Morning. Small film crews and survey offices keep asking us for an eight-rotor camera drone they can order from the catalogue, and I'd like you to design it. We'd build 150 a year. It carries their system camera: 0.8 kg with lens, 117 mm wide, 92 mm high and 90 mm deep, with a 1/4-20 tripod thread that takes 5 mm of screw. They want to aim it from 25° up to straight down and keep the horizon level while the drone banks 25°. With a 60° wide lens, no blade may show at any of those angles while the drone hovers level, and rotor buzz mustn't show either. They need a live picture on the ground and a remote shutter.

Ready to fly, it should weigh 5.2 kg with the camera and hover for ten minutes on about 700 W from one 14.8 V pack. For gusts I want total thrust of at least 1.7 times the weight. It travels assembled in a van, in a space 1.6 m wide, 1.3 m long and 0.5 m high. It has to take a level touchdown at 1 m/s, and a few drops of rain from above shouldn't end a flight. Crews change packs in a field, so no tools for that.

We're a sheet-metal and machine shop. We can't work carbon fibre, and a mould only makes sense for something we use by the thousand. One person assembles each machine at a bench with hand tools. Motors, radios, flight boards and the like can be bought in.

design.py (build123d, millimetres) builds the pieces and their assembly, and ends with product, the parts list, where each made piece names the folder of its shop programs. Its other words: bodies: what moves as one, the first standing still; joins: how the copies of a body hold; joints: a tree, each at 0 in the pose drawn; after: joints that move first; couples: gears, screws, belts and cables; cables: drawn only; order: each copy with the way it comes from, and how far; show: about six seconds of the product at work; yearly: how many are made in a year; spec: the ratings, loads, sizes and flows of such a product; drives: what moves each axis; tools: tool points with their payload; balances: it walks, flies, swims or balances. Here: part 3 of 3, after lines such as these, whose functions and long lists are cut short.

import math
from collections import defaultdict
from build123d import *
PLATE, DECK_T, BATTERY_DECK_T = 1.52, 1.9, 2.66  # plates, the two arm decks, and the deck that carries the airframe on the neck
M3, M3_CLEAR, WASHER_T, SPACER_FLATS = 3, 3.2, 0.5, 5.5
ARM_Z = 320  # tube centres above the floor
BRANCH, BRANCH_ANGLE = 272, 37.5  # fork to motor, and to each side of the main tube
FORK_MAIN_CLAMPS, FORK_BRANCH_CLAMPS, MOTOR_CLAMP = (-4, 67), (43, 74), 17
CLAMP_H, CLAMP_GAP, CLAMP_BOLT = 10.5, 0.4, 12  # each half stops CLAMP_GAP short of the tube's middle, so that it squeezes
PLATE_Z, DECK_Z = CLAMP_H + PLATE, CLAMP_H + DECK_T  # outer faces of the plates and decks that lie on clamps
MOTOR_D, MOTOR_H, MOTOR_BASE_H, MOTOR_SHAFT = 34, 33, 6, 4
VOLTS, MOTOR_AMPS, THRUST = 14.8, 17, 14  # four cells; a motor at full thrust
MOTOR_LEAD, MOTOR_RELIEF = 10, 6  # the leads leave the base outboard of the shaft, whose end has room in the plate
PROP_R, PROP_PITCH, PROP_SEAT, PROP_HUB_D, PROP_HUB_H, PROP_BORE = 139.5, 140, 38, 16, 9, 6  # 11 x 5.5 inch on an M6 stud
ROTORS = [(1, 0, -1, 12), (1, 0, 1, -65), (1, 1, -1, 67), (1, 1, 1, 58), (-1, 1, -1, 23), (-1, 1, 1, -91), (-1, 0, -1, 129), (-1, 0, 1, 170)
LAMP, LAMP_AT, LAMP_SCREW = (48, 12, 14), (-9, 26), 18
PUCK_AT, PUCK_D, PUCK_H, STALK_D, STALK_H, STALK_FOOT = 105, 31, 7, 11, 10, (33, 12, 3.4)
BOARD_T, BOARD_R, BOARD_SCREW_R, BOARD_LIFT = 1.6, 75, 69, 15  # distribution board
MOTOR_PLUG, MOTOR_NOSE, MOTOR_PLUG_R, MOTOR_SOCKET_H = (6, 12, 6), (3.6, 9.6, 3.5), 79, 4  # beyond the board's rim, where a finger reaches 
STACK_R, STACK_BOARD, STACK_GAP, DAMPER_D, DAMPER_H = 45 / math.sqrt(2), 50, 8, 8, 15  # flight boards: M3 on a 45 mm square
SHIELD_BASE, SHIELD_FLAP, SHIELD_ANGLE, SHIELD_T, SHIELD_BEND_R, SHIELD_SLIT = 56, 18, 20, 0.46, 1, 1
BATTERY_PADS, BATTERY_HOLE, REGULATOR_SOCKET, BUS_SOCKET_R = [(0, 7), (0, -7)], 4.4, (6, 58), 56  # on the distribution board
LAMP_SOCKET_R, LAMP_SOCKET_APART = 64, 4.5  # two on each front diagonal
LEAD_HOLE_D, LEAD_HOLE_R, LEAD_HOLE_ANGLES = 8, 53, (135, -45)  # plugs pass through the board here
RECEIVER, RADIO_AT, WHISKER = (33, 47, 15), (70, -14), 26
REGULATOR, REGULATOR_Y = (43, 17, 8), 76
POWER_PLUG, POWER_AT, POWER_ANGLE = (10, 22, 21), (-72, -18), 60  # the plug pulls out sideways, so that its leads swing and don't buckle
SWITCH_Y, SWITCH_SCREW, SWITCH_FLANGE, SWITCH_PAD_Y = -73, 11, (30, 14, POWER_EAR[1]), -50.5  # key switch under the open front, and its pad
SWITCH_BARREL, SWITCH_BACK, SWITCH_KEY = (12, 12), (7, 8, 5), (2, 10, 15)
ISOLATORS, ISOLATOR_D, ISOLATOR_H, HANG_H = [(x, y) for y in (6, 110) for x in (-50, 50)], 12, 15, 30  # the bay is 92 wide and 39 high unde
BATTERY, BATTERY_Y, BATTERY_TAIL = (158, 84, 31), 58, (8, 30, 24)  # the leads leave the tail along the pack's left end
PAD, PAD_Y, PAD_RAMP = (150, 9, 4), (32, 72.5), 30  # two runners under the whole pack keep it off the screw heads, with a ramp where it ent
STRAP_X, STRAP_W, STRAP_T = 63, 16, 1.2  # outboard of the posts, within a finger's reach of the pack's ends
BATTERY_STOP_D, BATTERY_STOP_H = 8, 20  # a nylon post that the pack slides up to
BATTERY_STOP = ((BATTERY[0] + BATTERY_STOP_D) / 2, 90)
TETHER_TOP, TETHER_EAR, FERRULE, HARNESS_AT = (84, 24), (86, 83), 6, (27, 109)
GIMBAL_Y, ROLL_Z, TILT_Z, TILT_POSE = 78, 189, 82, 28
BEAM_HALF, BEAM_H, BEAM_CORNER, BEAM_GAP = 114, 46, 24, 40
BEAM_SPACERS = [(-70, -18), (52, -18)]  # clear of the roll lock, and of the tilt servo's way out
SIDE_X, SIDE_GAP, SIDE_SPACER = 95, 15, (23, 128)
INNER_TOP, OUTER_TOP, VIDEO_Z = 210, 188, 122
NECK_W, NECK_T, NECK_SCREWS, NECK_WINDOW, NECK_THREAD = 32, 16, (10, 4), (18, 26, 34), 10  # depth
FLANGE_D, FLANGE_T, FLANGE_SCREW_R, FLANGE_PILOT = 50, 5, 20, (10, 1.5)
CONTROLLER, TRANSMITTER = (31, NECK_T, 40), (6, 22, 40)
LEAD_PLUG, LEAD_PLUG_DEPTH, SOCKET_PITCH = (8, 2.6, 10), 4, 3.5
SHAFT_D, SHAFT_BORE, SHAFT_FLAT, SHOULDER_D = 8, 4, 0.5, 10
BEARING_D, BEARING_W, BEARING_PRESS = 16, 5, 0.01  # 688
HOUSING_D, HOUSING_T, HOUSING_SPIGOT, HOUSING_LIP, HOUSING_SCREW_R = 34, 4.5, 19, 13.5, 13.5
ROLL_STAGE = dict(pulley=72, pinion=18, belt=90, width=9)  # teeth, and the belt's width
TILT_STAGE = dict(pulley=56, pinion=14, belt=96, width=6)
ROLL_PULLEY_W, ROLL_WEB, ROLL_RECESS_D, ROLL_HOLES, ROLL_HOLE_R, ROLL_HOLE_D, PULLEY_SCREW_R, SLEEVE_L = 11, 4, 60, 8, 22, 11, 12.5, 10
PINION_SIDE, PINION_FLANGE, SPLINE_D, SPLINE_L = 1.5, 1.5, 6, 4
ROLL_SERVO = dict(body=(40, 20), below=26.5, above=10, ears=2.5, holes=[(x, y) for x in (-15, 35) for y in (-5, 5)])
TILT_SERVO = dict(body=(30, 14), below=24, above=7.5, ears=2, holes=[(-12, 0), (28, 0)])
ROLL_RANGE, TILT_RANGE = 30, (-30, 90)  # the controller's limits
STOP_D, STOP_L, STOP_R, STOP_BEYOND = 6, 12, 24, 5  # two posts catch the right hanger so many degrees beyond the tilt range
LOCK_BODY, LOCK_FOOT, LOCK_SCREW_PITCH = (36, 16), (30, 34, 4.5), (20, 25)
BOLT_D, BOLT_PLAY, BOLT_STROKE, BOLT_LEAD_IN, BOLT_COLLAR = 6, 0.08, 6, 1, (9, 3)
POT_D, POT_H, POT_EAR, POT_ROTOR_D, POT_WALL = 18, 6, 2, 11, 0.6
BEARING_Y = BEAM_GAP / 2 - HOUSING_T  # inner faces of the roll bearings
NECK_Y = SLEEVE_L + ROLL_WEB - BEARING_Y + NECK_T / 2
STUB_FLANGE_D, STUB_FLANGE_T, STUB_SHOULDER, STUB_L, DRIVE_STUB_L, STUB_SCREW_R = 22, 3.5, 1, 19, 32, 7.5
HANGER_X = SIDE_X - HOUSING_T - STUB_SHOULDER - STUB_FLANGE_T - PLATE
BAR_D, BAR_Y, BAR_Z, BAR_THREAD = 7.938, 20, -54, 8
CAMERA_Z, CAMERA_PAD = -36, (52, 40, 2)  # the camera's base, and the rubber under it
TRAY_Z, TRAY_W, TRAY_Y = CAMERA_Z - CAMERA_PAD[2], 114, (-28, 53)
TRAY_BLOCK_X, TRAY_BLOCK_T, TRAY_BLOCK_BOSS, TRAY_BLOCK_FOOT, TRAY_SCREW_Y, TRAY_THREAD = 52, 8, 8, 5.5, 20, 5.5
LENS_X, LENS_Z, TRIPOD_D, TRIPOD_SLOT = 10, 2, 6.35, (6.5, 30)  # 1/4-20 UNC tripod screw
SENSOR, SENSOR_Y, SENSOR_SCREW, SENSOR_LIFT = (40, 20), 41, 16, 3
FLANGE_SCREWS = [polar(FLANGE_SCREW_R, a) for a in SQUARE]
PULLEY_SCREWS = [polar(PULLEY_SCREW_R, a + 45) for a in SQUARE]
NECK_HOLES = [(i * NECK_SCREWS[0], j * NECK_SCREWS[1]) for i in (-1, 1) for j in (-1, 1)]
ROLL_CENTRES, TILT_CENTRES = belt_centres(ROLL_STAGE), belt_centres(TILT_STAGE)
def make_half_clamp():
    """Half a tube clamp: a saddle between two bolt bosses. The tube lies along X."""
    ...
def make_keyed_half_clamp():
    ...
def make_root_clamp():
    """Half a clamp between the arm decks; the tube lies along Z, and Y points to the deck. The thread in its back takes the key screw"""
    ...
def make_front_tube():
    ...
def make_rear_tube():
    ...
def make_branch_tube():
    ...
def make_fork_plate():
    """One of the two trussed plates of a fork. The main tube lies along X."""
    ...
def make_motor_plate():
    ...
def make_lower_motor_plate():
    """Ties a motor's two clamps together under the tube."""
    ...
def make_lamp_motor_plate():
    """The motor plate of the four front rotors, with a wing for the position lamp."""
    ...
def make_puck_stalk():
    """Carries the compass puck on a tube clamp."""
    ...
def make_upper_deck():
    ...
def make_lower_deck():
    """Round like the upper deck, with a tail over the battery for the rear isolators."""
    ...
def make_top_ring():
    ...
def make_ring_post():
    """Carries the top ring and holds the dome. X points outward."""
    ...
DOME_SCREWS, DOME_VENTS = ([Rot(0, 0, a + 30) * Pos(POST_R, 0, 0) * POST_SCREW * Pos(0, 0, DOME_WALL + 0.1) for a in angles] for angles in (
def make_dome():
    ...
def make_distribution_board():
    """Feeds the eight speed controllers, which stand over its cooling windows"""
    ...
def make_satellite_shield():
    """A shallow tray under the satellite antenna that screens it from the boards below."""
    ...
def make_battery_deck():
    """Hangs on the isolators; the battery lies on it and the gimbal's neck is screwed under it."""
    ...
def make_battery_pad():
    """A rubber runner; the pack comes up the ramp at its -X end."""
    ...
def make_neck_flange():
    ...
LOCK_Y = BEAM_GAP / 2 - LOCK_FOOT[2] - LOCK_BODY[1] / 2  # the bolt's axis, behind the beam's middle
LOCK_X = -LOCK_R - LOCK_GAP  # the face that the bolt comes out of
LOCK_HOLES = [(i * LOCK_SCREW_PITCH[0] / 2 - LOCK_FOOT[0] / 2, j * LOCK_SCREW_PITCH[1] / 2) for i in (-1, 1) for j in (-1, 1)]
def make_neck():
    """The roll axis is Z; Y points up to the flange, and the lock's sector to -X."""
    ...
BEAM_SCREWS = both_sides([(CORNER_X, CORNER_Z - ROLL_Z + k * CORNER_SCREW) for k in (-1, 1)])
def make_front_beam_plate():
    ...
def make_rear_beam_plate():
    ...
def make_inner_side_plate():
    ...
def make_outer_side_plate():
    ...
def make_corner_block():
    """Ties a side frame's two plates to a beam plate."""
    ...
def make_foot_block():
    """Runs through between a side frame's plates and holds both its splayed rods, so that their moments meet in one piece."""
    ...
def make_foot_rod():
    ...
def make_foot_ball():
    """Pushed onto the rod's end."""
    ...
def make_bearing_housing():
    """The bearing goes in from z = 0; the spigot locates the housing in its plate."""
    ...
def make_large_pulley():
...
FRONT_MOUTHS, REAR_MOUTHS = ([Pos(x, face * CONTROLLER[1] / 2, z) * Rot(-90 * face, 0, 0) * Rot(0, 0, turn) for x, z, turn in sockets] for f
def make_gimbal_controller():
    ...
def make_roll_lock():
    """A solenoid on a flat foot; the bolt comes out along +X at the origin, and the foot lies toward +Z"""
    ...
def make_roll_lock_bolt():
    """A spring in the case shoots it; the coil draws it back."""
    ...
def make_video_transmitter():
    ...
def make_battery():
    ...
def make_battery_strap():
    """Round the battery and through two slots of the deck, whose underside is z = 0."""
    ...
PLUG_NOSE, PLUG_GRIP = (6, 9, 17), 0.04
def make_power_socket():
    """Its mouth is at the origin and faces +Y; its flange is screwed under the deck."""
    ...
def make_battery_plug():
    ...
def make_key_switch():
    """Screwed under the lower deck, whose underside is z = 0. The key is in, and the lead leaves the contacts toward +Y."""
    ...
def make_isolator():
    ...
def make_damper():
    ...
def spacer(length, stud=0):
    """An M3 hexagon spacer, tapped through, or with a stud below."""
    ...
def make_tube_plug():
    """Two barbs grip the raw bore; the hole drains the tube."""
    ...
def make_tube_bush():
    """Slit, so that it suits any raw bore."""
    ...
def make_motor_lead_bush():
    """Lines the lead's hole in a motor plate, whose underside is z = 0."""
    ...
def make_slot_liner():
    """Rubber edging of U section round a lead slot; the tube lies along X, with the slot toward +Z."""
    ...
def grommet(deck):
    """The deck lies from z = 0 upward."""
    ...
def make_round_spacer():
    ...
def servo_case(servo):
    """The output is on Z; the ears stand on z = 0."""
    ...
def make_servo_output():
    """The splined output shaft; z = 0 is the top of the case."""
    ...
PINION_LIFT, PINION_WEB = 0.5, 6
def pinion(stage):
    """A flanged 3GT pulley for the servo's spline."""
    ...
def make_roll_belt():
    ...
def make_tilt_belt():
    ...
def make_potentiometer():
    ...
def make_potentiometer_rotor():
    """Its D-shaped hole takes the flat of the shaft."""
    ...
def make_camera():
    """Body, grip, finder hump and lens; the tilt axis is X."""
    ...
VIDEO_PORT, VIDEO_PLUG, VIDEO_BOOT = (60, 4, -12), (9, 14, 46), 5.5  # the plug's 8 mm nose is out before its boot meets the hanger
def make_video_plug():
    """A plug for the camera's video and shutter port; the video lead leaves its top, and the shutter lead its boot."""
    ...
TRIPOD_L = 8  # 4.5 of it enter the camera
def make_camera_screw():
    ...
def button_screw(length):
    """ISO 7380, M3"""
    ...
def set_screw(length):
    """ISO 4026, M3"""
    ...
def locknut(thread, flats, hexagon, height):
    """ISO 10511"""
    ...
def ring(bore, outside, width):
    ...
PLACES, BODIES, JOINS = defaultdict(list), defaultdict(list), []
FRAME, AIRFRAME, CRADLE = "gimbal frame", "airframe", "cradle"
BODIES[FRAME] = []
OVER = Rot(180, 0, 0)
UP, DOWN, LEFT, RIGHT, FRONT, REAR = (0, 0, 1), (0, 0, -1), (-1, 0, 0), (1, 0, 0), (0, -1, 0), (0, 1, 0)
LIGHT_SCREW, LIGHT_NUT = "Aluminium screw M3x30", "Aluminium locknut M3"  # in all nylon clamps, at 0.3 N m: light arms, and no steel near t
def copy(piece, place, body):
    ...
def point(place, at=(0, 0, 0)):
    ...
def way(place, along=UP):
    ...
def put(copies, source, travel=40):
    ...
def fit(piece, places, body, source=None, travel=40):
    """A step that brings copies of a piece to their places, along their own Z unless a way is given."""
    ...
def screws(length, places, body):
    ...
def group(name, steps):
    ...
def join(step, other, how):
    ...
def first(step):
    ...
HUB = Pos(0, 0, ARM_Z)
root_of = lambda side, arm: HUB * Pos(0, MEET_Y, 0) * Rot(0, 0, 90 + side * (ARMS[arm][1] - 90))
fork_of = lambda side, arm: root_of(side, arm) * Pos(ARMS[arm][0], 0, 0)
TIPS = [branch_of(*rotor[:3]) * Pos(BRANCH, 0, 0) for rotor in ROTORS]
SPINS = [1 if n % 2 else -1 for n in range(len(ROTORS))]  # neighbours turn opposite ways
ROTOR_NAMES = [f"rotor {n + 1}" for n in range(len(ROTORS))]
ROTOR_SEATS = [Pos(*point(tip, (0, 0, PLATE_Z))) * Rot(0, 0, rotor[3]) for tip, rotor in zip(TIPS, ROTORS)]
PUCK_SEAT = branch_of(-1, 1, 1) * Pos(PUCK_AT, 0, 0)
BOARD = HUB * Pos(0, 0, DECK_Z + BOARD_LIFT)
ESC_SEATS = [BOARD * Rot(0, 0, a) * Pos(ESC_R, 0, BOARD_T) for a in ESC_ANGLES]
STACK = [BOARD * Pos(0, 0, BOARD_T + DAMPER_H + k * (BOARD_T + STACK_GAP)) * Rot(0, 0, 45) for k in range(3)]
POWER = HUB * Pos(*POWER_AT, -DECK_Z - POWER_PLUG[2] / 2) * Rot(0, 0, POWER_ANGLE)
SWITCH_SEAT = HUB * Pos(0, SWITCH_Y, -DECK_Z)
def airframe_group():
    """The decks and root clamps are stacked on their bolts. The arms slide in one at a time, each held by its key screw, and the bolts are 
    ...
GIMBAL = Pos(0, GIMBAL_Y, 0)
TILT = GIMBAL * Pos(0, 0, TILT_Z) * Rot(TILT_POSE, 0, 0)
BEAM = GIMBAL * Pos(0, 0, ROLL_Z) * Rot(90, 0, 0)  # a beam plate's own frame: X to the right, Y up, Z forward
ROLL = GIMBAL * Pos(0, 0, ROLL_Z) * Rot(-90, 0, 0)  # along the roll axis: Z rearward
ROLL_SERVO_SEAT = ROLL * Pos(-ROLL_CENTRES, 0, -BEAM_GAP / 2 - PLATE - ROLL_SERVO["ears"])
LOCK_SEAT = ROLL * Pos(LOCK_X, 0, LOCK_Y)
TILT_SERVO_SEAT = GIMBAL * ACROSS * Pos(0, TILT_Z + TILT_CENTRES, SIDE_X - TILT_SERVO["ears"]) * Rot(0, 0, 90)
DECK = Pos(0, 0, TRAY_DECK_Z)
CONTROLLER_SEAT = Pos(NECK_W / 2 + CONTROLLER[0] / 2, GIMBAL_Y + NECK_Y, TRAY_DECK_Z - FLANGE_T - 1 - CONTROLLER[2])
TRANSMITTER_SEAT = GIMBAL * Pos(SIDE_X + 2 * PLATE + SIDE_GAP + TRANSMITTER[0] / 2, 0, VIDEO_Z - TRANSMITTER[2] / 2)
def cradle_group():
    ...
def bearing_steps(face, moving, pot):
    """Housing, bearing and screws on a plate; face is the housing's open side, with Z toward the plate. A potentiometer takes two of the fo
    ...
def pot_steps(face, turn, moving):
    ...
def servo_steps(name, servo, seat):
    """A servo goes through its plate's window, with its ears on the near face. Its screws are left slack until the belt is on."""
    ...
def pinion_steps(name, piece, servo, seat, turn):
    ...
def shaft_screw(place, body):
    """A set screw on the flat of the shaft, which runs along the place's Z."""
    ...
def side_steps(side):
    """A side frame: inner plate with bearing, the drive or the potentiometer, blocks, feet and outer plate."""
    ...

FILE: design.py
def beam_steps():
    """The front plate takes the neck with its shaft and pulley. With the beam still open, the belt is looped over the neck and the pinion, slid onto the pulley and tensioned.
    The rear plate closes the beam, and the roll lock goes in last, from above."""
    front, rear = BEAM * Pos(0, 0, BEARING_Y), ROLL * Pos(0, 0, BEARING_Y)
    web = ROLL * Pos(0, 0, SLEEVE_L - BEARING_Y)
    ties, corners = ([Pos(*at, 0) for at in holes] for holes in (BEAM_SPACERS, BEAM_SCREWS))
    bearing, front_ring = bearing_steps(front, AIRFRAME, True)
    outside = BEAM * Pos(0, 0, BEAM_GAP / 2 + PLATE)
    steps = [group("front plate", [fit("Front beam plate", [BEAM * Pos(0, 0, BEAM_GAP / 2)], FRAME), *bearing,
                                   *servo_steps("Roll", ROLL_SERVO, ROLL_SERVO_SEAT), *pinion_steps("Roll", "Roll servo pulley", ROLL_SERVO, ROLL_SERVO_SEAT, 0),
                                   fit("Spacer M3x40", [BEAM * at * Pos(0, 0, -BEAM_GAP / 2) for at in ties], FRAME, REAR), screws(8, [outside * at for at in ties], FRAME)]),
             put("@front plate", FRONT, 60), screws(8, [outside * at for at in corners], FRAME)]
    neck = fit("Neck", [BEAM * Pos(0, 0, -NECK_Y - NECK_T / 2)], AIRFRAME)
    shaft = fit("Roll shaft", [ROLL], AIRFRAME, travel=50)
    band = ROLL_SERVO_SEAT * Pos(ROLL_CENTRES, 0, ROLL_SERVO["above"] + PINION_LIFT + PINION_SIDE + ROLL_STAGE["width"] / 2)
    steps += [group("neck", [neck, shaft, shaft_screw(ROLL * Pos(0, 0, NECK_Y), AIRFRAME), fit("Roll pulley", [web * Pos(0, 0, ROLL_WEB - ROLL_PULLEY_W)], AIRFRAME, FRONT),
                             screws(10, [web * Pos(*at, 0) * OVER for at in PULLEY_SCREWS], AIRFRAME), fit("Shaft sleeve", [web * OVER], AIRFRAME)]),
              put("@neck", REAR, 60), {"put": [copy("Roll belt", band, FRAME)], "in_place": "threaded"}]
    bearing, rear_ring = bearing_steps(rear, AIRFRAME, False)
    JOINS.extend([name, first(shaft), "press"] for name in (front_ring, rear_ring))
    outside = BEAM * Pos(0, 0, -BEAM_GAP / 2 - PLATE)
    controller = join(fit("Gimbal controller", [CONTROLLER_SEAT], AIRFRAME, UP), first(neck), "glue")
    return [*steps, group("rear plate", [fit("Rear beam plate", [outside], FRAME), *bearing]), put("@rear plate", REAR, 30),
            screws(8, [outside * at * OVER for at in ties + corners], FRAME), *pot_steps(front, front * Pos(0, 0, HOUSING_T + PLATE), AIRFRAME),
            {"put": [copy("Roll lock", LOCK_SEAT, FRAME), copy("Roll lock bolt", LOCK_SEAT, "lock bolt")], "path": [[-BOLT_STROKE - 1, 0, 0], [0, 0, 45]]},
            screws(6, [outside * Pos(LOCK_X + x, z, 0) * OVER for x, z in LOCK_HOLES], FRAME), controller,
            *(join(fit("Lead plug", [CONTROLLER_SEAT * mouth for mouth in mouths], AIRFRAME, travel=8), first(controller), "press") for mouths in (FRONT_MOUTHS, REAR_MOUTHS))]


def final_steps():
    """Battery deck and airframe go onto the neck; then battery, camera, dome and propellers."""
    flange = DECK * Pos(0, GIMBAL_Y + NECK_Y, 0)
    deck = fit("Battery deck", [DECK], AIRFRAME)
    top = DECK * Pos(0, 0, BATTERY_DECK_T)
    steps = [group("battery deck", [deck, fit("Deck grommet", [DECK * Pos(*HARNESS_AT, 0)], AIRFRAME, travel=8), fit("Neck flange", [flange * Pos(0, 0, -FLANGE_T)], AIRFRAME, DOWN),
                                    screws(8, [flange * Pos(*at, BATTERY_DECK_T) for at in FLANGE_SCREWS], AIRFRAME),
                                    fit("Battery stop", [top * Pos(*BATTERY_STOP, 0)], AIRFRAME), screws(10, [DECK * Pos(*BATTERY_STOP, 0) * OVER], AIRFRAME),
                                    join(fit("Battery pad", [top * Pos(0, y, 0) for y in PAD_Y], AIRFRAME), first(deck), "glue")]),
             put("@battery deck", UP), screws(16, [flange * Pos(*at, BATTERY_DECK_T) for at in NECK_HOLES], AIRFRAME),
             airframe_group(), put("@airframe", UP, 100), screws(8, [DECK * Pos(*at, 0) * OVER for at in ISOLATORS], AIRFRAME),
             fit("Tether ferrule", [HUB * Pos(*TETHER_TOP, -CLAMP_H)], AIRFRAME, travel=8), fit("Tether ferrule", [DECK * Pos(*TETHER_EAR, 0) * OVER], AIRFRAME, travel=8),
             battery := fit("Battery", [top * Pos(0, BATTERY_Y, PAD[2])], AIRFRAME, LEFT, 200),
             join({"put": [copy("Battery strap", DECK * Pos(k * STRAP_X, BATTERY_Y, 0), AIRFRAME) for k in (-1, 1)], "in_place": "threaded"}, first(battery), "tie"),
             join(fit("Battery plug", [POWER], AIRFRAME, way(POWER, REAR), 15), "Power socket-1", "press"),
             camera := fit("Camera", [TILT], CRADLE, way(TILT, FRONT), 150), fit("Camera screw", [TILT * Pos(LENS_X, 0, TRAY_Z - PLATE) * OVER], CRADLE, travel=12),
             join({"put": [copy("Video plug", TILT * Pos(*VIDEO_PORT), CRADLE)], "path": [[8.2, 0, 0], [80 * v for v in way(TILT, FRONT)]]}, first(camera), "press"),
             fit("Dome", [HUB * Pos(0, 0, DECK_Z) * Rot(0, 0, -30)], AIRFRAME, travel=100)]
    steps += [screws(6, [HUB * Pos(0, 0, DECK_Z) * Rot(0, 0, -30) * at], AIRFRAME) for at in DOME_SCREWS]
    seated = lambda piece, z: put([copy(piece(spin), seat * Pos(0, 0, z), body) for seat, spin, body in zip(ROTOR_SEATS, SPINS, ROTOR_NAMES)], UP, 25)
    return [*steps, seated(lambda spin: "Left propeller" if spin > 0 else "Right propeller", PROP_SEAT),
            seated(lambda spin: "Washer M6", PROP_SEAT + PROP_HUB_H), seated(lambda spin: "Locknut M6", PROP_SEAT + PROP_HUB_H + 1.6)]


ORDER = [*cradle_group()["steps"], *side_steps(1), *side_steps(-1), *beam_steps(), *final_steps()]


# Cables

# Diameter and cores of each kind of lead; a flat one counts by its thickness
PHASES, BATTERY_LEAD, POWER_PAIR, THIN_PAIR = (4, 3), (6.3, 1), (3, 2), (2, 2)
SERVO_LEAD, SHUTTER_LEAD, BUS_LEAD, RIBBON, VIDEO_LEAD, ANTENNA, TETHER = (1.6, 3), (1.6, 3), (1.6, 4), (1.2, 6), (3, 4), (1.6, 1), (3, 1)
BEND, FLEX_BEND = 3.05, 6  # bend radius, in diameters: of a lead that lies still, and of the video lead, which the tilt flexes
VIDEO_RISE, VIDEO_CROWN, VIDEO_ENTRY, SUPPLY_ENTRY = 26, (85, -9, 127), (-3.5, VIDEO_Z - 2), (1, VIDEO_Z + 2)  # its loop has slack for the camera looking straight down; y and z at the transmitter
LEAD_Z, LEAD_APART, LAMP_APART, UNDER_BOARD = -1, 2.1, 5.2, DECK_Z + 11.3  # in the tubes, and over the upper deck
LAMP_SOCKETS = {n: Rot(0, 0, side * 45 - 90) * Pos(LAMP_SOCKET_R, turn * LAMP_SOCKET_APART, BOARD_T) for n, (side, arm, turn, _) in enumerate(ROTORS) if not arm}
SENSOR_SOCKET, SOCKET_H, REGULATOR_SOCKET_H = (-6, 0), 3.5, 7


def on(body, place, *spots):
    """Corners of a cable that move with a body, measured in the frame of a place."""
    return [(body, Vector(point(place, spot))) for spot in spots]


def cable(kind, *stretches, bend=BEND):
    """Straight runs from corner to corner, each corner rounded."""
    (d, cores), corners = kind, [corner for stretch in stretches for corner in stretch]
    runs = [(b[1] - a[1]).normalized() for a, b in zip(corners, corners[1:])]
    through = [(*corners[0], runs[0])]
    for (body, corner), before, after in zip(corners[1:], runs, runs[1:]):
        angle = before.get_angle(after)
        start, inward = corner - before * bend * d * math.tan(math.radians(angle / 2)), (after - before * before.dot(after)).normalized()
        steps = math.ceil(angle / 31)
        for turn in (math.radians(angle * k / steps) for k in range(steps + 1)):
            through.append((body, start + (before * math.sin(turn) + inward * (1 - math.cos(turn))) * bend * d, before * math.cos(turn) + inward * math.sin(turn)))
    through.append((*corners[-1], runs[-1]))
    return {"d": d, "cores": cores, "finish": "black rubber", "through": [[body, [round(v, 2) for v in spot], [round(v, 4) for v in heading]] for body, spot, heading in through]}


def through_fork(n, across, apart, z):
    """From a branch's mouth through the slot into the main tube."""
    side, arm, turn, _ = ROTORS[n]
    slant = math.radians(BRANCH_ANGLE)
    return on(AIRFRAME, fork_of(side, arm), ((apart - across / math.cos(slant)) / math.tan(slant), turn * apart, z))


def motor_cable(n):
    """From the windings down into the branch, along both tubes, up through the well and under the board to its plug."""
    side, arm, turn, _ = ROTORS[n]
    well = point(root_of(side, arm), ((5.5, 15)[arm], turn * LEAD_APART, LEAD_Z))
    bays = [(side * x, y, UNDER_BOARD) for x, y in {(1, -1): [(22, 3)], (1, 1): [(13, 14)]}.get((arm, side * turn), [])]
    return cable(PHASES, on(AIRFRAME, TIPS[n], (MOTOR_LEAD, 0, PLATE_Z + STATOR_Z[0] - 2.5), (MOTOR_LEAD, 0, LEAD_Z)), through_fork(n, -1.5, LEAD_APART, LEAD_Z),
                 on(AIRFRAME, Location(), well, (*well[:2], ARM_Z + UNDER_BOARD)), on(AIRFRAME, HUB, *bays),
                 on(AIRFRAME, ESC_SEATS[n], (4, 0, UNDER_BOARD - DECK_Z - BOARD_LIFT - BOARD_T)), on(AIRFRAME, ESC_SEATS[n] * MOTOR_SOCKET, (-MOTOR_PLUG[0] / 2, 0, -MOTOR_PLUG[2] / 2)))


def lamp_cable(n):
    """From the lamp's inner side under the motor plate into the branch's slot, then beside the motor's cable, under the board and round its rim to the socket."""
    side, arm, turn, _ = ROTORS[n]
    low, rim, high = -9, BOARD_R - LAMP_SOCKET_R + 2.5, SOCKET_H + 6.5
    well, beside = (point(root_of(side, arm), (x, turn * y, LEAD_Z)) for x, y in ((4.5, LAMP_APART), (19, 15 if side * turn > 0 else 10)))
    return cable(THIN_PAIR, on(AIRFRAME, TIPS[n], (1, turn * (LAMP[1] / 2 - LAMP_AT[1]), 7), (1, 0, CLAMP_H - 1), (-8, turn * 3.6, 0)), through_fork(n, 1.8, LAMP_APART, LEAD_Z),
                 on(AIRFRAME, Location(), well), on(AIRFRAME, BOARD, (*well[:2], low + BOARD_T), (*beside[:2], low + BOARD_T)),
                 on(AIRFRAME, BOARD * LAMP_SOCKETS[n], (rim, 0, low), (rim, 0, high), (0, 0, high), (0, 0, SOCKET_H)))

def hub_cables():
    level = lambda k: STACK[k] * Pos(0, 0, BOARD_T + 2.5 + SHIELD_T * (k == 2))
    edge, (compass_hole, radio_hole) = STACK_BOARD / 2, (BOARD * Rot(0, 0, a) * Pos(LEAD_HOLE_R, 0, 0) for a in LEAD_HOLE_ANGLES)
    rear_left, tail = root_of(-1, 1), DECK * Pos(-BATTERY[0] / 2 - BATTERY_TAIL[0] / 2, BATTERY_Y + BATTERY[1] / 2 - 4 - BATTERY_TAIL[1], BATTERY_DECK_T + PAD[2] + BATTERY[2] / 2)
    feeds = []
    for k, pad, low in zip((1, -1), BATTERY_PADS, (-44, -39)):
        feeds += [cable(BATTERY_LEAD, on(AIRFRAME, tail, (0, 0, 5 * k), (0, -10, 5 * k)), on(AIRFRAME, POWER, (0, POWER_PLUG[1] + 10, 5 * k), (0, POWER_PLUG[1] - 6, 5 * k))),
                  cable(BATTERY_LEAD, on(AIRFRAME, POWER, (0, -POWER_PLUG[1], 5 * k), (0, 3 * k - POWER_PLUG[1] - 25, 5 * k)), on(AIRFRAME, HUB, (*pad, low)), on(AIRFRAME, BOARD, (*pad, 0)))]
    over = BOARD_T + REGULATOR_SOCKET_H + 9.5
    return [*feeds,
            # distribution board to flight board, flight board to navigation board, satellite receiver to navigation board
            cable(RIBBON, on(AIRFRAME, BOARD * Rot(0, 0, 45), (BUS_SOCKET_R, 0, BOARD_T + SOCKET_H)), on(AIRFRAME, level(0), (BUS_SOCKET_R, 0, 0), (edge, 0, 0))),
            cable(RIBBON, on(AIRFRAME, level(0), (-edge, 0, 0), (-edge - 8, 0, 0)), on(AIRFRAME, level(1), (-edge - 8, 0, 0), (-edge, 0, 0))),
            cable(RIBBON, on(AIRFRAME, level(2), (edge, 0, 0), (edge + 6, 0, 0), (edge + 24, 0, 6)), on(AIRFRAME, level(1), (edge + 24, 0, 0), (edge, 0, 0))),
            # key switch to distribution board
            cable(THIN_PAIR, on(AIRFRAME, SWITCH_SEAT, *((0, y, SWITCH_BARREL[1] + SWITCH_BACK[2] / 2) for y in (SWITCH_BACK[1] / 2, SWITCH_PAD_Y - SWITCH_Y))),
                  on(AIRFRAME, BOARD, (0, SWITCH_PAD_Y, 0))),
            # radio receiver to flight board, compass to navigation board
            cable(SERVO_LEAD, on(AIRFRAME, HUB * Pos(*RADIO_AT, -CLAMP_H), (RADIO_SOCKET[0], 0, RECEIVER[2] - 3), (RADIO_SOCKET[0], 0, RECEIVER[2] + 10)),
                  on(AIRFRAME, radio_hole, (0, 0, -9)), on(AIRFRAME, level(0), (0, -LEAD_HOLE_R, 0), (0, -edge, 0))),
            cable(BUS_LEAD, on(AIRFRAME, PUCK_SEAT, (-10, -4, CLAMP_H + STALK_H), (-10, -4, CLAMP_H + 2), (-10, -21, CLAMP_H + 2)), on(AIRFRAME, fork_of(-1, 1), (FORK_MAIN_CLAMPS[1] + 15, 0, 0), (60, 0, 0), (45, 0, 3.5)),
                  on(AIRFRAME, rear_left, (30, 0, 3.5)), on(AIRFRAME, HUB, (-12, 14, 3.5), (-16, 40, 3.5), (-20, 48, 19)), on(AIRFRAME, compass_hole, (1.5, 0, -8)), on(AIRFRAME, level(1), (0, LEAD_HOLE_R + 1.5, 0), (0, edge, 0))),
            # distribution board to servo regulator; regulator and flight board to gimbal controller; tether
            cable(POWER_PAIR, on(AIRFRAME, BOARD, (*REGULATOR_SOCKET, BOARD_T + REGULATOR_SOCKET_H), (*REGULATOR_SOCKET, over), (12, REGULATOR_Y + 0.5, over)),
                  on(AIRFRAME, HUB, (12, REGULATOR_Y + 0.5, REGULATOR[2] - CLAMP_H))),
            cable(POWER_PAIR, on(AIRFRAME, HUB, (14, REGULATOR_Y + REGULATOR[1] / 2, -6), (14, 90, -6), (HARNESS_AT[0], HARNESS_AT[1] - 1.2, 3)), down_to_controller(0, -1.2)),
            cable(SERVO_LEAD, on(AIRFRAME, level(0), (0, edge, 0), (0, LEAD_HOLE_R - 1.5, 0)), on(AIRFRAME, compass_hole, (-1.5, 0, -10)),
                  on(AIRFRAME, HUB, (-16, 38, 17), (-6, 52, 2), (HARNESS_AT[0], HARNESS_AT[1] + 1.8, 7)), down_to_controller(1, 1.8)),
            cable(TETHER, on(AIRFRAME, HUB, (*TETHER_TOP, FERRULE - CLAMP_H), (*TETHER_TOP, -DECK_Z - 7)), on(AIRFRAME, DECK, (*TETHER_EAR, BATTERY_DECK_T + 7), (*TETHER_EAR, -FERRULE)))]


PLUG_BACK = (0, 0, LEAD_PLUG[2] - LEAD_PLUG_DEPTH)


def down_to_controller(socket, behind):
    back = point(CONTROLLER_SEAT * REAR_MOUTHS[socket], PLUG_BACK)
    return on(AIRFRAME, Location(), (HARNESS_AT[0], HARNESS_AT[1] + behind, back[2]), back)


def gimbal_cables():
    """Eight leads leave the plugs in the controller's front, and hang slack over the roll joint."""
    beam = GIMBAL * Pos(0, 0, ROLL_Z)
    start = lambda k, out=13.5: on(AIRFRAME, CONTROLLER_SEAT * FRONT_MOUTHS[k], PLUG_BACK, (0, 0, out))
    leftward = lambda k: start(k, 42) + on(FRAME, beam, (-46 + 2 * k, -26, 46 - 2.5 * k))
    pot, tab = -SIDE_X - PLATE - POT_H / 2, POT_D / 2 + 2
    servo_x, servo_top = SIDE_X - TILT_SERVO["ears"] - TILT_SERVO["below"] + 4, TILT_Z + TILT_CENTRES + TILT_SERVO["body"][0] - TILT_SERVO["body"][1] / 2
    outer, hanger, boot = SIDE_X + 2 * PLATE + SIDE_GAP, 1.2 - HANGER_X, VIDEO_PORT[0] + VIDEO_PLUG[0] + VIDEO_BOOT
    sensor = (SENSOR_SOCKET[0], SENSOR_Y + SENSOR_SOCKET[1])
    return [
        # roll lock, tilt potentiometer, sensor board
        cable(THIN_PAIR, start(0, 42), on(FRAME, beam, (-50, -26, 46), (-55, LOCK_Y, 30), (-55, LOCK_Y, LOCK_BODY[1] / 2))),
        cable(SERVO_LEAD, leftward(1), on(FRAME, GIMBAL, (-46, -15, 224), (-46, -15, 211), (-84, -15, 211), (-86, -3, 186), (-103, -3, 186), (-103, -3, 140), (pot, 0, 110), (pot, 0, TILT_Z + tab))),
        cable(BUS_LEAD, leftward(2), on(FRAME, GIMBAL, (-44, -17.5, 221), (-44, -17.5, 208.5), (-79, -17.5, 208.5), (-84, 2, 182), (-109, 2, 182), (-110.6, 0, TILT_Z), (-103, 0.1, TILT_Z)),
              on(CRADLE, TILT, (hanger + 4, 0, 0), (hanger + 1, 8, -14), (hanger, 29, BAR_Z), (-TRAY_BLOCK_X, 33, BAR_Z), (-48, 41, -21), (*sensor, -21), (*sensor, TRAY_Z + SENSOR_LIFT + BOARD_T + SOCKET_H))),
        # roll servo, roll potentiometer, tilt servo
        cable(SERVO_LEAD, leftward(3), on(FRAME, beam, (-42, -43, 24), (-42, -43, ROLL_SERVO["body"][1] / 2))),
        cable(SERVO_LEAD, leftward(4), on(FRAME, beam, (-38, -25, 22), (0, -25, 22), (0, -BEAM_GAP / 2 - PLATE - POT_H / 2, tab))),
        cable(SERVO_LEAD, start(6), on(FRAME, GIMBAL, (38, -15, 180), (60, -15, 180), (60, -12, 206), (servo_x, 0, 206), (servo_x, 0, servo_top))),
        # the video transmitter's supply, its lead from the camera, and its antenna
        cable(THIN_PAIR, start(5), on(FRAME, GIMBAL, (34.5, -15, 177), (62, -12, 177), (88, -12, 177), (90, -6, 137), (101, *SUPPLY_ENTRY), (outer, *SUPPLY_ENTRY))),
        cable(VIDEO_LEAD, on(CRADLE, TILT * Pos(*VIDEO_PORT), (VIDEO_PLUG[0] / 2, 0, VIDEO_PLUG[2] / 2), (VIDEO_PLUG[0] / 2, 0, VIDEO_PLUG[2] / 2 + VIDEO_RISE)),
              on(FRAME, GIMBAL, VIDEO_CROWN, (105, *VIDEO_ENTRY), (outer, *VIDEO_ENTRY)), bend=FLEX_BEND),
        cable(ANTENNA, on(FRAME, TRANSMITTER_SEAT, (TRANSMITTER[0] / 2, 9, 4), (8, 9, 4), (8, 6, -66), (2, 16, -80))),
        # the camera's shutter, through the drive stub
        cable(SHUTTER_LEAD, start(7, 16), on(FRAME, GIMBAL, (41.5, -17.5, 183), (84, -17.5, 183), (88, 0, 146), (outer + 10, 0, 154), (outer + 10, 0, TILT_Z), (SIDE_X, 0.1, TILT_Z)),
              on(CRADLE, TILT, (boot + 5.5, 0, 0), (boot + 5.5, *VIDEO_PORT[1:]), (boot, *VIDEO_PORT[1:])))]


#   14.8 V behind the board's 1 A fuse: flight board and buzzer, and nothing outside the dome. 14.8 V behind a 0.5 A fuse of their own: the four lamps.
#   5 V 1 A: the flight board's regulator, for navigation board, satellite receiver, compass and radio receiver.
#   6 V 5 A: the servo regulator, behind the board's 3 A fuse, for gimbal controller, servos, roll lock and video transmitter. 5 V 50 mA: the gimbal controller's outlet, for the potentiometers and the sensor board, which makes its own 3.3 V.
# Rotors 1 to 8: 17 A each at most, from a 35 A speed controller on the board's I2C bus, by three 1 mm2 PTFE leads in a sleeve and a keyed 30 A plug. They have no brake or encoder.
# Lamps: a 0.25 mm2 pair each, plugged into the board and switched by its transistor. Compass: four cores to the navigation board. Radio receiver, which arms and stops the motors: three cores to the flight board.
# Key switch: a pair soldered into the distribution board, whose ribbon to the flight board has six cores: supply, ground, clock, data, lamps and key. An open contact means off; the flight board heeds it on the ground only.
# Roll servo 2.5 A, tilt servo 1.5 A and their two potentiometers: three cores each to the gimbal controller, which closes the loops. Sensor board: four cores through the left stub to the gimbal controller.
# Roll lock 0.35 A: a pair from the gimbal controller's brake output. Shutter: three cores from its trigger output. Both follow the flight board's commands, which come down the three-core signal lead.
# Video transmitter: a pair from the gimbal controller, the camera's video lead, and its wire antenna. A steel tether backs up the isolators.
CABLES = [*map(motor_cable, range(len(ROTORS))), *map(lamp_cable, LAMP_SOCKETS), *hub_cables(), *gimbal_cables()]


def copies(piece, shape):
    return [place * shape for place in PLACES[piece]]


if __name__ == "__main__":
    assembly = Compound(children=[
        *copies("Lower deck", make_lower_deck()),  # Lower deck
        *copies("Upper deck", make_upper_deck()),  # Upper deck
        *copies("Top ring", make_top_ring()),  # Top ring
        *copies("Ring post", make_ring_post()),  # Ring post
        *copies("Dome", make_dome()),  # Dome
        *copies("Front tube", make_front_tube()),  # Front tube
        *copies("Rear tube", make_rear_tube()),  # Rear tube
        *copies("Branch tube", make_branch_tube()),  # Branch tube
        *copies("Half clamp", make_half_clamp()),  # Half clamp
        *copies("Keyed half clamp", make_keyed_half_clamp()),  # Keyed half clamp
        *copies("Root clamp", make_root_clamp()),  # Root clamp
        *copies("Fork plate", make_fork_plate()),  # Fork plate
        *copies("Motor plate", make_motor_plate()),  # Motor plate
        *copies("Lamp motor plate", make_lamp_motor_plate()),  # Lamp motor plate
        *copies("Lower motor plate", make_lower_motor_plate()),  # Lower motor plate
        *copies("Puck stalk", make_puck_stalk()),  # Puck stalk
        *copies("Distribution board", make_distribution_board()),  # Distribution board
        *copies("Satellite shield", make_satellite_shield()),  # Satellite shield
        *copies("Battery deck", make_battery_deck()),  # Battery deck
        *copies("Battery pad", make_battery_pad()),  # Battery pad
        *copies("Neck flange", make_neck_flange()),  # Neck flange
        *copies("Neck", make_neck()),  # Neck
        *copies("Front beam plate", make_front_beam_plate()),  # Front beam plate
        *copies("Rear beam plate", make_rear_beam_plate()),  # Rear beam plate
        *copies("Inner side plate", make_inner_side_plate()),  # Inner side plate
        *copies("Outer side plate", make_outer_side_plate()),  # Outer side plate
        *copies("Corner block", make_corner_block()),  # Corner block
        *copies("Foot block", make_foot_block()),  # Foot block
        *copies("Foot rod", make_foot_rod()),  # Foot rod
        *copies("Foot ball", make_foot_ball()),  # Foot ball
        *copies("Bearing housing", make_bearing_housing()),  # Bearing housing
        *copies("Large pulley", make_large_pulley()),  # Large pulley
        *copies("Roll pulley", make_roll_pulley()),  # Roll pulley
        *copies("Roll shaft", make_roll_shaft()),  # Roll shaft
        *copies("Tilt stub", make_tilt_stub()),  # Tilt stub
        *copies("Drive stub", make_drive_stub()),  # Drive stub
        *copies("Hanger", make_hanger()),  # Hanger
        *copies("Cross bar", make_cross_bar()),  # Cross bar
        *copies("Tray block", make_tray_block()),  # Tray block
        *copies("Camera tray", make_camera_tray()),  # Camera tray
        *copies("Camera pad", make_camera_pad()),  # Camera pad
        *copies("Sensor board", make_sensor_board()),  # Sensor board
        *copies("Motor base", make_motor_base()),  # Motor base
        *copies("Motor stator", make_motor_stator()),  # Motor stator
        *copies("Motor bearing", make_motor_bearing()),  # Motor bearing
        *copies("Motor bell", make_motor_bell()),  # Motor bell
        *copies("Left propeller", make_left_propeller()),  # Left propeller
        *copies("Right propeller", make_right_propeller()),  # Right propeller
        *copies("Lamp", make_lamp()),  # Lamp
        *copies("Compass puck", make_compass_puck()),  # Compass puck
        *copies("Speed controller", make_speed_controller()),  # Speed controller
        *copies("Motor plug", make_motor_plug()),  # Motor plug
        *copies("Flight board", make_flight_board()),  # Flight board
        *copies("Navigation board", make_navigation_board()),  # Navigation board
        *copies("Satellite receiver", make_satellite_receiver()),  # Satellite receiver
        *copies("Radio receiver", make_radio_receiver()),  # Radio receiver
        *copies("Servo regulator", make_servo_regulator()),  # Servo regulator
        *copies("Gimbal controller", make_gimbal_controller()),  # Gimbal controller
        *copies("Lead plug", lead_plug(PLUG_GRIP)),  # Lead plug
        *copies("Roll lock", make_roll_lock()),  # Roll lock
        *copies("Roll lock bolt", make_roll_lock_bolt()),  # Roll lock bolt
        *copies("Video transmitter", make_video_transmitter()),  # Video transmitter
        *copies("Battery", make_battery()),  # Battery
        *copies("Battery strap", make_battery_strap()),  # Battery strap
        *copies("Power socket", make_power_socket()),  # Power socket
        *copies("Battery plug", make_battery_plug()),  # Battery plug
        *copies("Key switch", make_key_switch()),  # Key switch
        *copies("Isolator", make_isolator()),  # Isolator
        *copies("Damper", make_damper()),  # Damper
        *copies("Roll servo", servo_case(ROLL_SERVO)),  # Roll servo
        *copies("Roll servo output", make_servo_output()),  # Roll servo output
        *copies("Tilt servo", servo_case(TILT_SERVO)),  # Tilt servo
        *copies("Tilt servo output", make_servo_output()),  # Tilt servo output
        *copies("Small pulley", pinion(TILT_STAGE)),  # Small pulley
        *copies("Roll servo pulley", pinion(ROLL_STAGE)),  # Roll servo pulley
        *copies("Roll belt", make_roll_belt()),  # Roll belt
        *copies("Tilt belt", make_tilt_belt()),  # Tilt belt
        *copies("Potentiometer", make_potentiometer()),  # Potentiometer
        *copies("Potentiometer rotor", make_potentiometer_rotor()),  # Potentiometer rotor
        *copies("Bearing outer ring", ring(11, BEARING_D, BEARING_W)),  # Bearing outer ring
        *copies("Bearing inner ring", ring(SHAFT_D, 10.6, BEARING_W)),  # Bearing inner ring
        *copies("Camera", make_camera()),  # Camera
        *copies("Video plug", make_video_plug()),  # Video plug
        *copies("Camera screw", make_camera_screw()),  # Camera screw
        *copies("Spacer M3x15", spacer(BOARD_LIFT)),  # Spacer M3x15
        *copies("Spacer M3x30", spacer(HANG_H)),  # Spacer M3x30
        *copies("Spacer M3x40", spacer(BEAM_GAP)),  # Spacer M3x40
        *copies("Stud spacer M3x8", spacer(STACK_GAP, 6)),  # Stud spacer M3x8
        *copies("Stop post", ring(M3, STOP_D, STOP_L)),  # Stop post
        *copies("Battery stop", ring(M3, BATTERY_STOP_D, BATTERY_STOP_H)),  # Battery stop
        *copies("Shaft sleeve", ring(SHAFT_D + 0.1, SHOULDER_D, SLEEVE_L)),  # Shaft sleeve
        *copies("Tube bush", make_tube_bush()),  # Tube bush
        *copies("Tube plug", make_tube_plug()),  # Tube plug
        *copies("Motor lead bush", make_motor_lead_bush()),  # Motor lead bush
        *copies("Slot liner", make_slot_liner()),  # Slot liner
        *copies("Grommet", grommet(DECK_T)),  # Grommet
        *copies("Deck grommet", grommet(BATTERY_DECK_T)),  # Deck grommet
        *copies("Tether ferrule", ring(TETHER[0], FERRULE, FERRULE)),  # Tether ferrule
        *copies("Lead bush", ring(2.4, SHAFT_BORE - 0.1, PLATE + STUB_L)),  # Lead bush
        *copies("Long lead bush", ring(2.4, SHAFT_BORE - 0.1, PLATE + DRIVE_STUB_L)),  # Long lead bush
        *copies("Round spacer", make_round_spacer()),  # Round spacer
        *copies("Screw M3x5", button_screw(5)),  # Screw M3x5
        *copies("Screw M3x6", button_screw(6)),  # Screw M3x6
        *copies("Screw M3x8", button_screw(8)),  # Screw M3x8
        *copies("Screw M3x10", button_screw(10)),  # Screw M3x10
        *copies("Screw M3x12", button_screw(12)),  # Screw M3x12
        *copies("Screw M3x16", button_screw(16)),  # Screw M3x16
        *copies("Screw M3x30", button_screw(30)),  # Screw M3x30
        *copies("Aluminium screw M3x30", button_screw(30)),  # Aluminium screw M3x30
        *copies("Set screw M3x3", set_screw(3)),  # Set screw M3x3
        *copies("Set screw M3x4", set_screw(4)),  # Set screw M3x4
        *copies("Set screw M3x5", set_screw(5)),  # Set screw M3x5
        *copies("Locknut M3", locknut(M3, 5.5, 2.4, 4)),  # Locknut M3
        *copies("Aluminium locknut M3", locknut(M3, 5.5, 2.4, 4)),  # Aluminium locknut M3
        *copies("Locknut M6", locknut(PROP_BORE, 10, 5.2, 7)),  # Locknut M6
        *copies("Washer M3", ring(M3_CLEAR, 7, WASHER_T)),  # Washer M3
        *copies("Nylon washer M3", ring(M3_CLEAR, 7, WASHER_T)),  # Nylon washer M3
        *copies("Washer M6", ring(6.4, 12, 1.6)),  # Washer M6
    ])


def made(name, material, finish, **more):
    return {name: {"folder": name.lower().replace(" ", "_"), "material": material, "finish": finish, **more}}


def bought(name, label, finish, material, grams, *threads):
    return {name: {"bought": label, "finish": finish, "material": material, "grams": grams, **({"threads": list(threads)} if threads else {})}}


def thread(start, end, male=False, d=M3, pitch=0.5):
    return {"male": male, "d": d, "pitch": pitch, "from": list(start), "to": list(end)}


def tapped(top, depth, at=(0, 0)):
    return thread((*at, top), (*at, top - depth))


LAMINATE, ALUMINIUM, STAINLESS = "phenolic laminate", "aluminium 6061-T6", "stainless steel 303"
CARBON, ANODISED, BLACK = "#17181a plastic", "#1b1b1d anodised aluminium", "black plastic"
MOTOR = "brushless outrunner motor 2814, 770 rpm/V, 14.8 V 22 A"
ROLL_UNIT, TILT_UNIT = "continuous-rotation digital servo 40 x 20, 6 V 2.5 A, 1.6 N m", "continuous-rotation digital mini servo 30 x 14, 6 V 1.5 A, 0.65 N m"
LOCK_UNIT = "shot-bolt solenoid 6 V 2 W, spring-locked, 6 mm bolt for 500 N across"
POT_UNIT = "hollow-shaft potentiometer 5k, 8 mm D bore"
STUD = thread((0, 0, 0), (0, 0, -6), male=True)
PIECES = [
    *(made(name, ALUMINIUM, ANODISED) for name in ("Lower deck", "Upper deck", "Battery deck", "Fork plate", "Motor plate", "Lamp motor plate", "Lower motor plate",
                                                   "Front beam plate", "Rear beam plate", "Inner side plate", "Outer side plate", "Hanger", "Camera tray")),
    *(made(name, ALUMINIUM, ANODISED) for name in ("Front tube", "Rear tube", "Branch tube", "Ring post", "Neck", "Neck flange", "Corner block", "Foot block", "Root clamp",
                                                   "Bearing housing", "Large pulley", "Roll pulley", "Cross bar", "Tray block")),
    made("Foot rod", "aluminium 7075-T6", ANODISED),
    *(made(name, STAINLESS, "stainless steel") for name in ("Roll shaft", "Tilt stub", "Drive stub")), made("Dome", "PC", "clear"),
    made("Top ring", LAMINATE, CARBON), made("Half clamp", "PA6-GF30", BLACK), made("Keyed half clamp", "PA6-GF30", BLACK),
    made("Puck stalk", "ASA", BLACK), made("Satellite shield", "aluminium 5052-H32", ANODISED), made("Foot ball", "silicone", "#9aa3b0 plastic"),
    made("Battery pad", "rubber EPDM", "black rubber"), made("Camera pad", "rubber EPDM", "black rubber"),
    made("Distribution board", "FR4", BLACK), made("Sensor board", "FR4", BLACK),
    bought("Motor base", MOTOR, ANODISED, "aluminium", 14, *(tapped(MOTOR_BASE_H, MOTOR_BASE_H, at) for at in MOTOR_SCREWS)),
    bought("Motor stator", MOTOR, "copper", "copper", 44), bought("Motor bearing", MOTOR, "steel", "steel", 1),
    bought("Motor bell", MOTOR, ANODISED, "steel", 40, thread((0, 0, STUD_TOP), (0, 0, PROP_SEAT + 4), True, PROP_BORE, 1)),
    bought("Left propeller", "carbon propeller 11 x 5.5 inch, anticlockwise", CARBON, "carbon fibre", 14), bought("Right propeller", "carbon propeller 11 x 5.5 inch, clockwise", CARBON, "carbon fibre", 14),
    bought("Lamp", "LED position lamp 14.8 V 1 W", "#26262b plastic", "PC", 8, *(tapped(LAMP[2], 7.5, (k * LAMP_SCREW, 0)) for k in (-1, 1))),
    bought("Compass puck", "compass module in a round case, 5 V, I2C", "#5d5a60 plastic", "ABS", 7),
    bought("Speed controller", "brushless speed controller 10 to 25 V 35 A, I2C, with pins and a motor socket", "#1d2a1f plastic", "FR4", 11),
    bought("Motor plug", "keyed three-pole angled plug, 30 A", BLACK, "PA6", 1.5), bought("Lead plug", "keyed four-pole crimp plug, 2 mm pitch, 3 A", BLACK, "PA6", 0.3),
    bought("Roll lock", LOCK_UNIT, "blackened steel", "steel", 45, *(tapped(LOCK_BODY[1] / 2 + LOCK_FOOT[2], LOCK_FOOT[2], at) for at in LOCK_HOLES)), bought("Roll lock bolt", LOCK_UNIT, "steel", "steel", 6),
    bought("Flight board", "flight control board 50 x 50 with gyros, barometer and arming-switch input, 14.8 V 1 W", "#1d2a1f plastic", "FR4", 27),
    bought("Navigation board", "navigation board 50 x 50, 5 V 0.5 W", "#1d2a1f plastic", "FR4", 27),
    bought("Satellite receiver", "GPS receiver board 50 x 50 with patch antenna, 5 V 0.3 W", "#2b2c30 plastic", "FR4", 31),
    bought("Radio receiver", "radio receiver 2.4 GHz, 5 V 0.3 W", BLACK, "ABS", 30), bought("Servo regulator", "switching regulator 14.8 V to 6 V 5 A", BLACK, "FR4", 14),
    bought("Gimbal controller", "two-axis servo gimbal controller with two switched outputs, 6 V 0.5 W", BLACK, "ABS", 22), bought("Video transmitter", "video transmitter 5.8 GHz 25 mW, 6 V 1 W", "#8d8b92 paint", "aluminium", 14),
    bought("Battery", "lithium polymer battery 4S 14.8 V 10 Ah 25C with its own 150 A fuse, thermistor and protection board", "#1c1c20 plastic", "lithium polymer", 1000),
    bought("Battery strap", "hook-and-loop battery strap 16 x 300", "black fabric", "fabric", 4),
    bought("Power socket", "keyed anti-spark battery socket with a flange, 150 A peak", BLACK, "PA6", 10), bought("Battery plug", "keyed anti-spark battery plug, 150 A peak", BLACK, "PA6", 8),
    bought("Key switch", "key switch with a flange, 30 V 1 A, key comes out only when off", BLACK, "PA6", 8),
    bought("Isolator", "rubber mount 12 x 15, M3 stud and thread", "black rubber", "rubber", 4, STUD, tapped(ISOLATOR_H, 5.5)),
    bought("Damper", "rubber mount 8 x 15, M3 stud and thread", "black rubber", "rubber", 2, STUD, tapped(DAMPER_H, 5.5)),
    bought("Roll servo", ROLL_UNIT, "#1f1f28 plastic", "PA6", 54), bought("Roll servo output", ROLL_UNIT, "steel", "steel", 2, tapped(SPLINE_L, 6)),
    bought("Tilt servo", TILT_UNIT, "#1f1f28 plastic", "PA6", 28), bought("Tilt servo output", TILT_UNIT, "steel", "steel", 2, tapped(SPLINE_L, 6)),
    bought("Small pulley", "toothed pulley 3GT, 14 teeth, for a 25-tooth servo spline", "aluminium", "aluminium", 3),
    bought("Roll servo pulley", "toothed pulley 3GT, 18 teeth, for a 25-tooth servo spline", "aluminium", "aluminium", 6),
    bought("Roll belt", "toothed belt 270-3GT-9", "black rubber", "rubber", 6), bought("Tilt belt", "toothed belt 288-3GT-6", "black rubber", "rubber", 4),
    bought("Potentiometer", POT_UNIT, BLACK, "PA6", 3), bought("Potentiometer rotor", POT_UNIT, BLACK, "PA6", 0.5),
    bought("Camera", "system camera with zoom lens and its own battery", "#141416 plastic", "PC", 800, thread((LENS_X, 0, CAMERA_Z), (LENS_X, 0, CAMERA_Z + 5.5), d=TRIPOD_D, pitch=1.27)),
    bought("Video plug", "video and shutter plug with two leads", BLACK, "PVC", 8),
    bought("Camera screw", "knurled camera screw 1/4-20 UNC", "blackened steel", "steel", 12, thread((0, 0, 0), (0, 0, -TRIPOD_L), True, TRIPOD_D, 1.27)),
    *(bought(f"Spacer M3x{n}", f"hexagon spacer M3 x {n}", ANODISED, "aluminium", round(0.055 * n, 1), tapped(n, n)) for n in (BOARD_LIFT, HANG_H, BEAM_GAP)),
    bought("Stud spacer M3x8", "hexagon spacer M3 x 8 with stud", ANODISED, "aluminium", 0.6, STUD, tapped(STACK_GAP, STACK_GAP - 2)),
    bought("Round spacer", "nylon spacer 3.2 x 6 x 3", BLACK, "PA6", 0.1), *(bought(name, "nylon sleeve 2.4 x 3.9, cut to length", BLACK, "PA6", 0.2) for name in ("Lead bush", "Long lead bush")),
    bought("Stop post", "round spacer M3, 6 x 12", ANODISED, "aluminium", 0.7, tapped(STOP_L, STOP_L)), bought("Shaft sleeve", "spacer sleeve 8.1 x 10 x 10", ANODISED, "aluminium", 0.7),
    bought("Battery stop", "round nylon spacer M3, 8 x 20", BLACK, "PA6", 1, tapped(BATTERY_STOP_H, BATTERY_STOP_H)),
    bought("Slot liner", "rubber edge grommet strip for 0.9 mm sheet, cut to length", "black rubber", "rubber", 0.15),
    bought("Deck grommet", "rubber cable grommet 1/4 x 3/8 x 1/2 inch, wide groove", "black rubber", "rubber", 0.4),
    bought("Tube bush", "slit nylon edge bush for 5/8 inch tube", BLACK, "PA6", 0.2), bought("Tube plug", "barbed and vented end plug for 5/8 inch tube", "black rubber", "rubber", 0.7),
    bought("Grommet", "rubber cable grommet 1/4 x 3/8 x 1/2 inch", "black rubber", "rubber", 0.4), bought("Motor lead bush", "flanged nylon cable bush 4.3 x 5.4", BLACK, "PA6", 0.05),
    bought("Tether ferrule", "swaged end stop for 3 mm coated wire rope", ANODISED, "aluminium", 0.4),
    *({f"Screw M3x{n}": {"bought": f"ISO7380 M3x{n}", "finish": "blackened steel"}} for n in (5, 6, 8, 10, 12, 16, 30)),
    *({f"Set screw M3x{n}": {"bought": f"ISO4026 M3x{n}", "finish": "blackened steel"}} for n in (3, 4, 5)),
    *({f"Locknut M{n}": {"bought": f"ISO10511 M{n}", "finish": "blackened steel"}} for n in (M3, PROP_BORE)),
    {"Washer M3": {"bought": "ISO7089 M3", "finish": "blackened steel"}, "Washer M6": {"bought": "ISO7089 M6"}, "Nylon washer M3": {"bought": "NYLON M3", "finish": BLACK}},
    bought(LIGHT_SCREW, "aluminium 7075 button head screw M3 x 30", ANODISED, "aluminium", 0.65, thread((0, 0, 0), (0, 0, -30), male=True)),
    bought(LIGHT_NUT, "aluminium locknut M3", ANODISED, "aluminium", 0.17, tapped(4, 4)),
    {"Bearing outer ring": {"bought": "BEARING 688"}, "Bearing inner ring": {"bought": "BEARING 688"}},
]
ROLL_RATIO, TILT_RATIO = (stage["pulley"] / stage["pinion"] for stage in (ROLL_STAGE, TILT_STAGE))
spun = lambda turns: {name: spin * 360 * turns for name, spin in zip(ROTOR_NAMES, SPINS)}

product = {
    "name": "Forked-arm camera octocopter",
    "yearly": 150,
    "pieces": {name: piece for entry in PIECES for name, piece in entry.items()},
    "bodies": dict(BODIES),  # the gimbal frame stands still, as on the ground; in flight it is the frame that swings under the airframe
    # Screws in metal threads are set with threadlocker, and the bearings' outer rings with retaining compound; neither is listed as a join
    "joins": JOINS,
    # Roll and tilt are limited by the controller. The battery deck lands on the beam at 32 degrees of roll, and the right hanger on a stop post 5 degrees beyond each end of the tilt.
    # On the ground, and without power, the roll lock's bolt stands in the neck: it holds the airframe upright and keeps landing loads off the belt, and the roll servo is off.
    # The controller draws the bolt once the flight board reports flight. For landing it levels the camera, centres the roll and lets the bolt go.
    "joints": [
        {"name": "roll lock", "type": "slide", "on": FRAME, "moves": "lock bolt", "at": point(LOCK_SEAT), "axis": LEFT, "range": [0, BOLT_STROKE]},
        {"name": "roll", "type": "hinge", "on": FRAME, "moves": AIRFRAME, "at": point(ROLL), "axis": REAR, "range": [-ROLL_RANGE, ROLL_RANGE], "after": {"roll lock": BOLT_STROKE}},
        {"name": "tilt", "type": "hinge", "on": FRAME, "moves": CRADLE, "at": point(TILT), "axis": RIGHT, "range": [end - TILT_POSE for end in TILT_RANGE]},
        {"name": "roll pinion", "type": "hinge", "on": FRAME, "moves": "roll pinion", "at": point(ROLL_SERVO_SEAT), "axis": REAR},
        {"name": "tilt pinion", "type": "hinge", "on": FRAME, "moves": "tilt pinion", "at": point(TILT_SERVO_SEAT), "axis": RIGHT},
        *({"name": name, "type": "hinge", "on": AIRFRAME, "moves": name, "at": point(seat), "axis": UP} for name, seat in zip(ROTOR_NAMES, ROTOR_SEATS)),
    ],
    "couples": [
        {"follows": "tilt pinion", "drive": "tilt", "between": ["Small pulley-1", "Large pulley-1"], "belt": "Tilt belt-1"},
        {"follows": "roll pinion", "drive": "roll", "between": ["Roll servo pulley-1", "Roll pulley-1"], "belt": "Roll belt-1"},
    ],

    "drives": [  # at peak the 9 mm roll belt carries 175 N of the 180 that it may, and the 6 mm tilt belt 90 N of 120; a rotor's peak is its controller's current limit
        {"joint": "roll", "by": ["Roll servo-1", "Roll servo output-1"], "rated": 0.75 * ROLL_RATIO, "peak": 1.5 * ROLL_RATIO, "speed": 90, "brake": False},  # the roll lock parks it at 0 degrees only
        {"joint": "roll lock", "by": ["Roll lock-1", "Roll lock bolt-1"], "rated": 0.4, "peak": 0.6, "speed": 150, "brake": False},  # 2 W at full stroke, warm and cold; the roll servo unloads the bolt first
        {"joint": "tilt", "by": ["Tilt servo-1", "Tilt servo output-1"], "rated": 0.3 * TILT_RATIO, "peak": 0.6 * TILT_RATIO, "speed": 120, "brake": False},
        *({"joint": name, "by": [f"Motor stator-{n + 1}", f"Motor bell-{n + 1}"], "rated": 0.15, "peak": 0.21, "speed": 8800 * 6, "brake": False} for n, name in enumerate(ROTOR_NAMES)),
    ],
    "tools": [{"on": "Camera tray-1", "at": point(TILT), "payload_kg": 0.8}],
    "balances": True,
    "cables": CABLES,
    # The belts are closed: each is looped over its small pulley with the servo slid inward. The leads go through tubes, stubs and grommets before they get their plugs, and the battery comes with its own
    "order": ORDER,
    "show": [
        {"move": {**spun(2), "roll lock": BOLT_STROKE, "tilt": -TILT_POSE}, "seconds": 1, "steady": True},
        {"move": {**spun(6), "roll": 18, "tilt": -25 - TILT_POSE}, "seconds": 1.3, "steady": True},
        {"move": {**spun(12), "roll": -18, "tilt": 90 - TILT_POSE}, "seconds": 2, "steady": True},
        {"move": {**spun(16), "roll": 0, "tilt": 0}, "seconds": 1.3, "steady": True},
        {"move": {**spun(17), "roll lock": 0}, "seconds": 0.4, "steady": True},
    ],
    "spec": {"grams": 5200, "volts": VOLTS, "watts": 700, "run_hours": 0.17,
             "mates": [["Camera screw-1", "1/4-20"]],
             "loads": [{"on": f"Motor base-{n + 1}", "newtons": THRUST, "way": UP, "at": point(seat)} for n, seat in enumerate(ROTOR_SEATS) if ROTORS[n][0] > 0]},  # the left arms mirror these
}
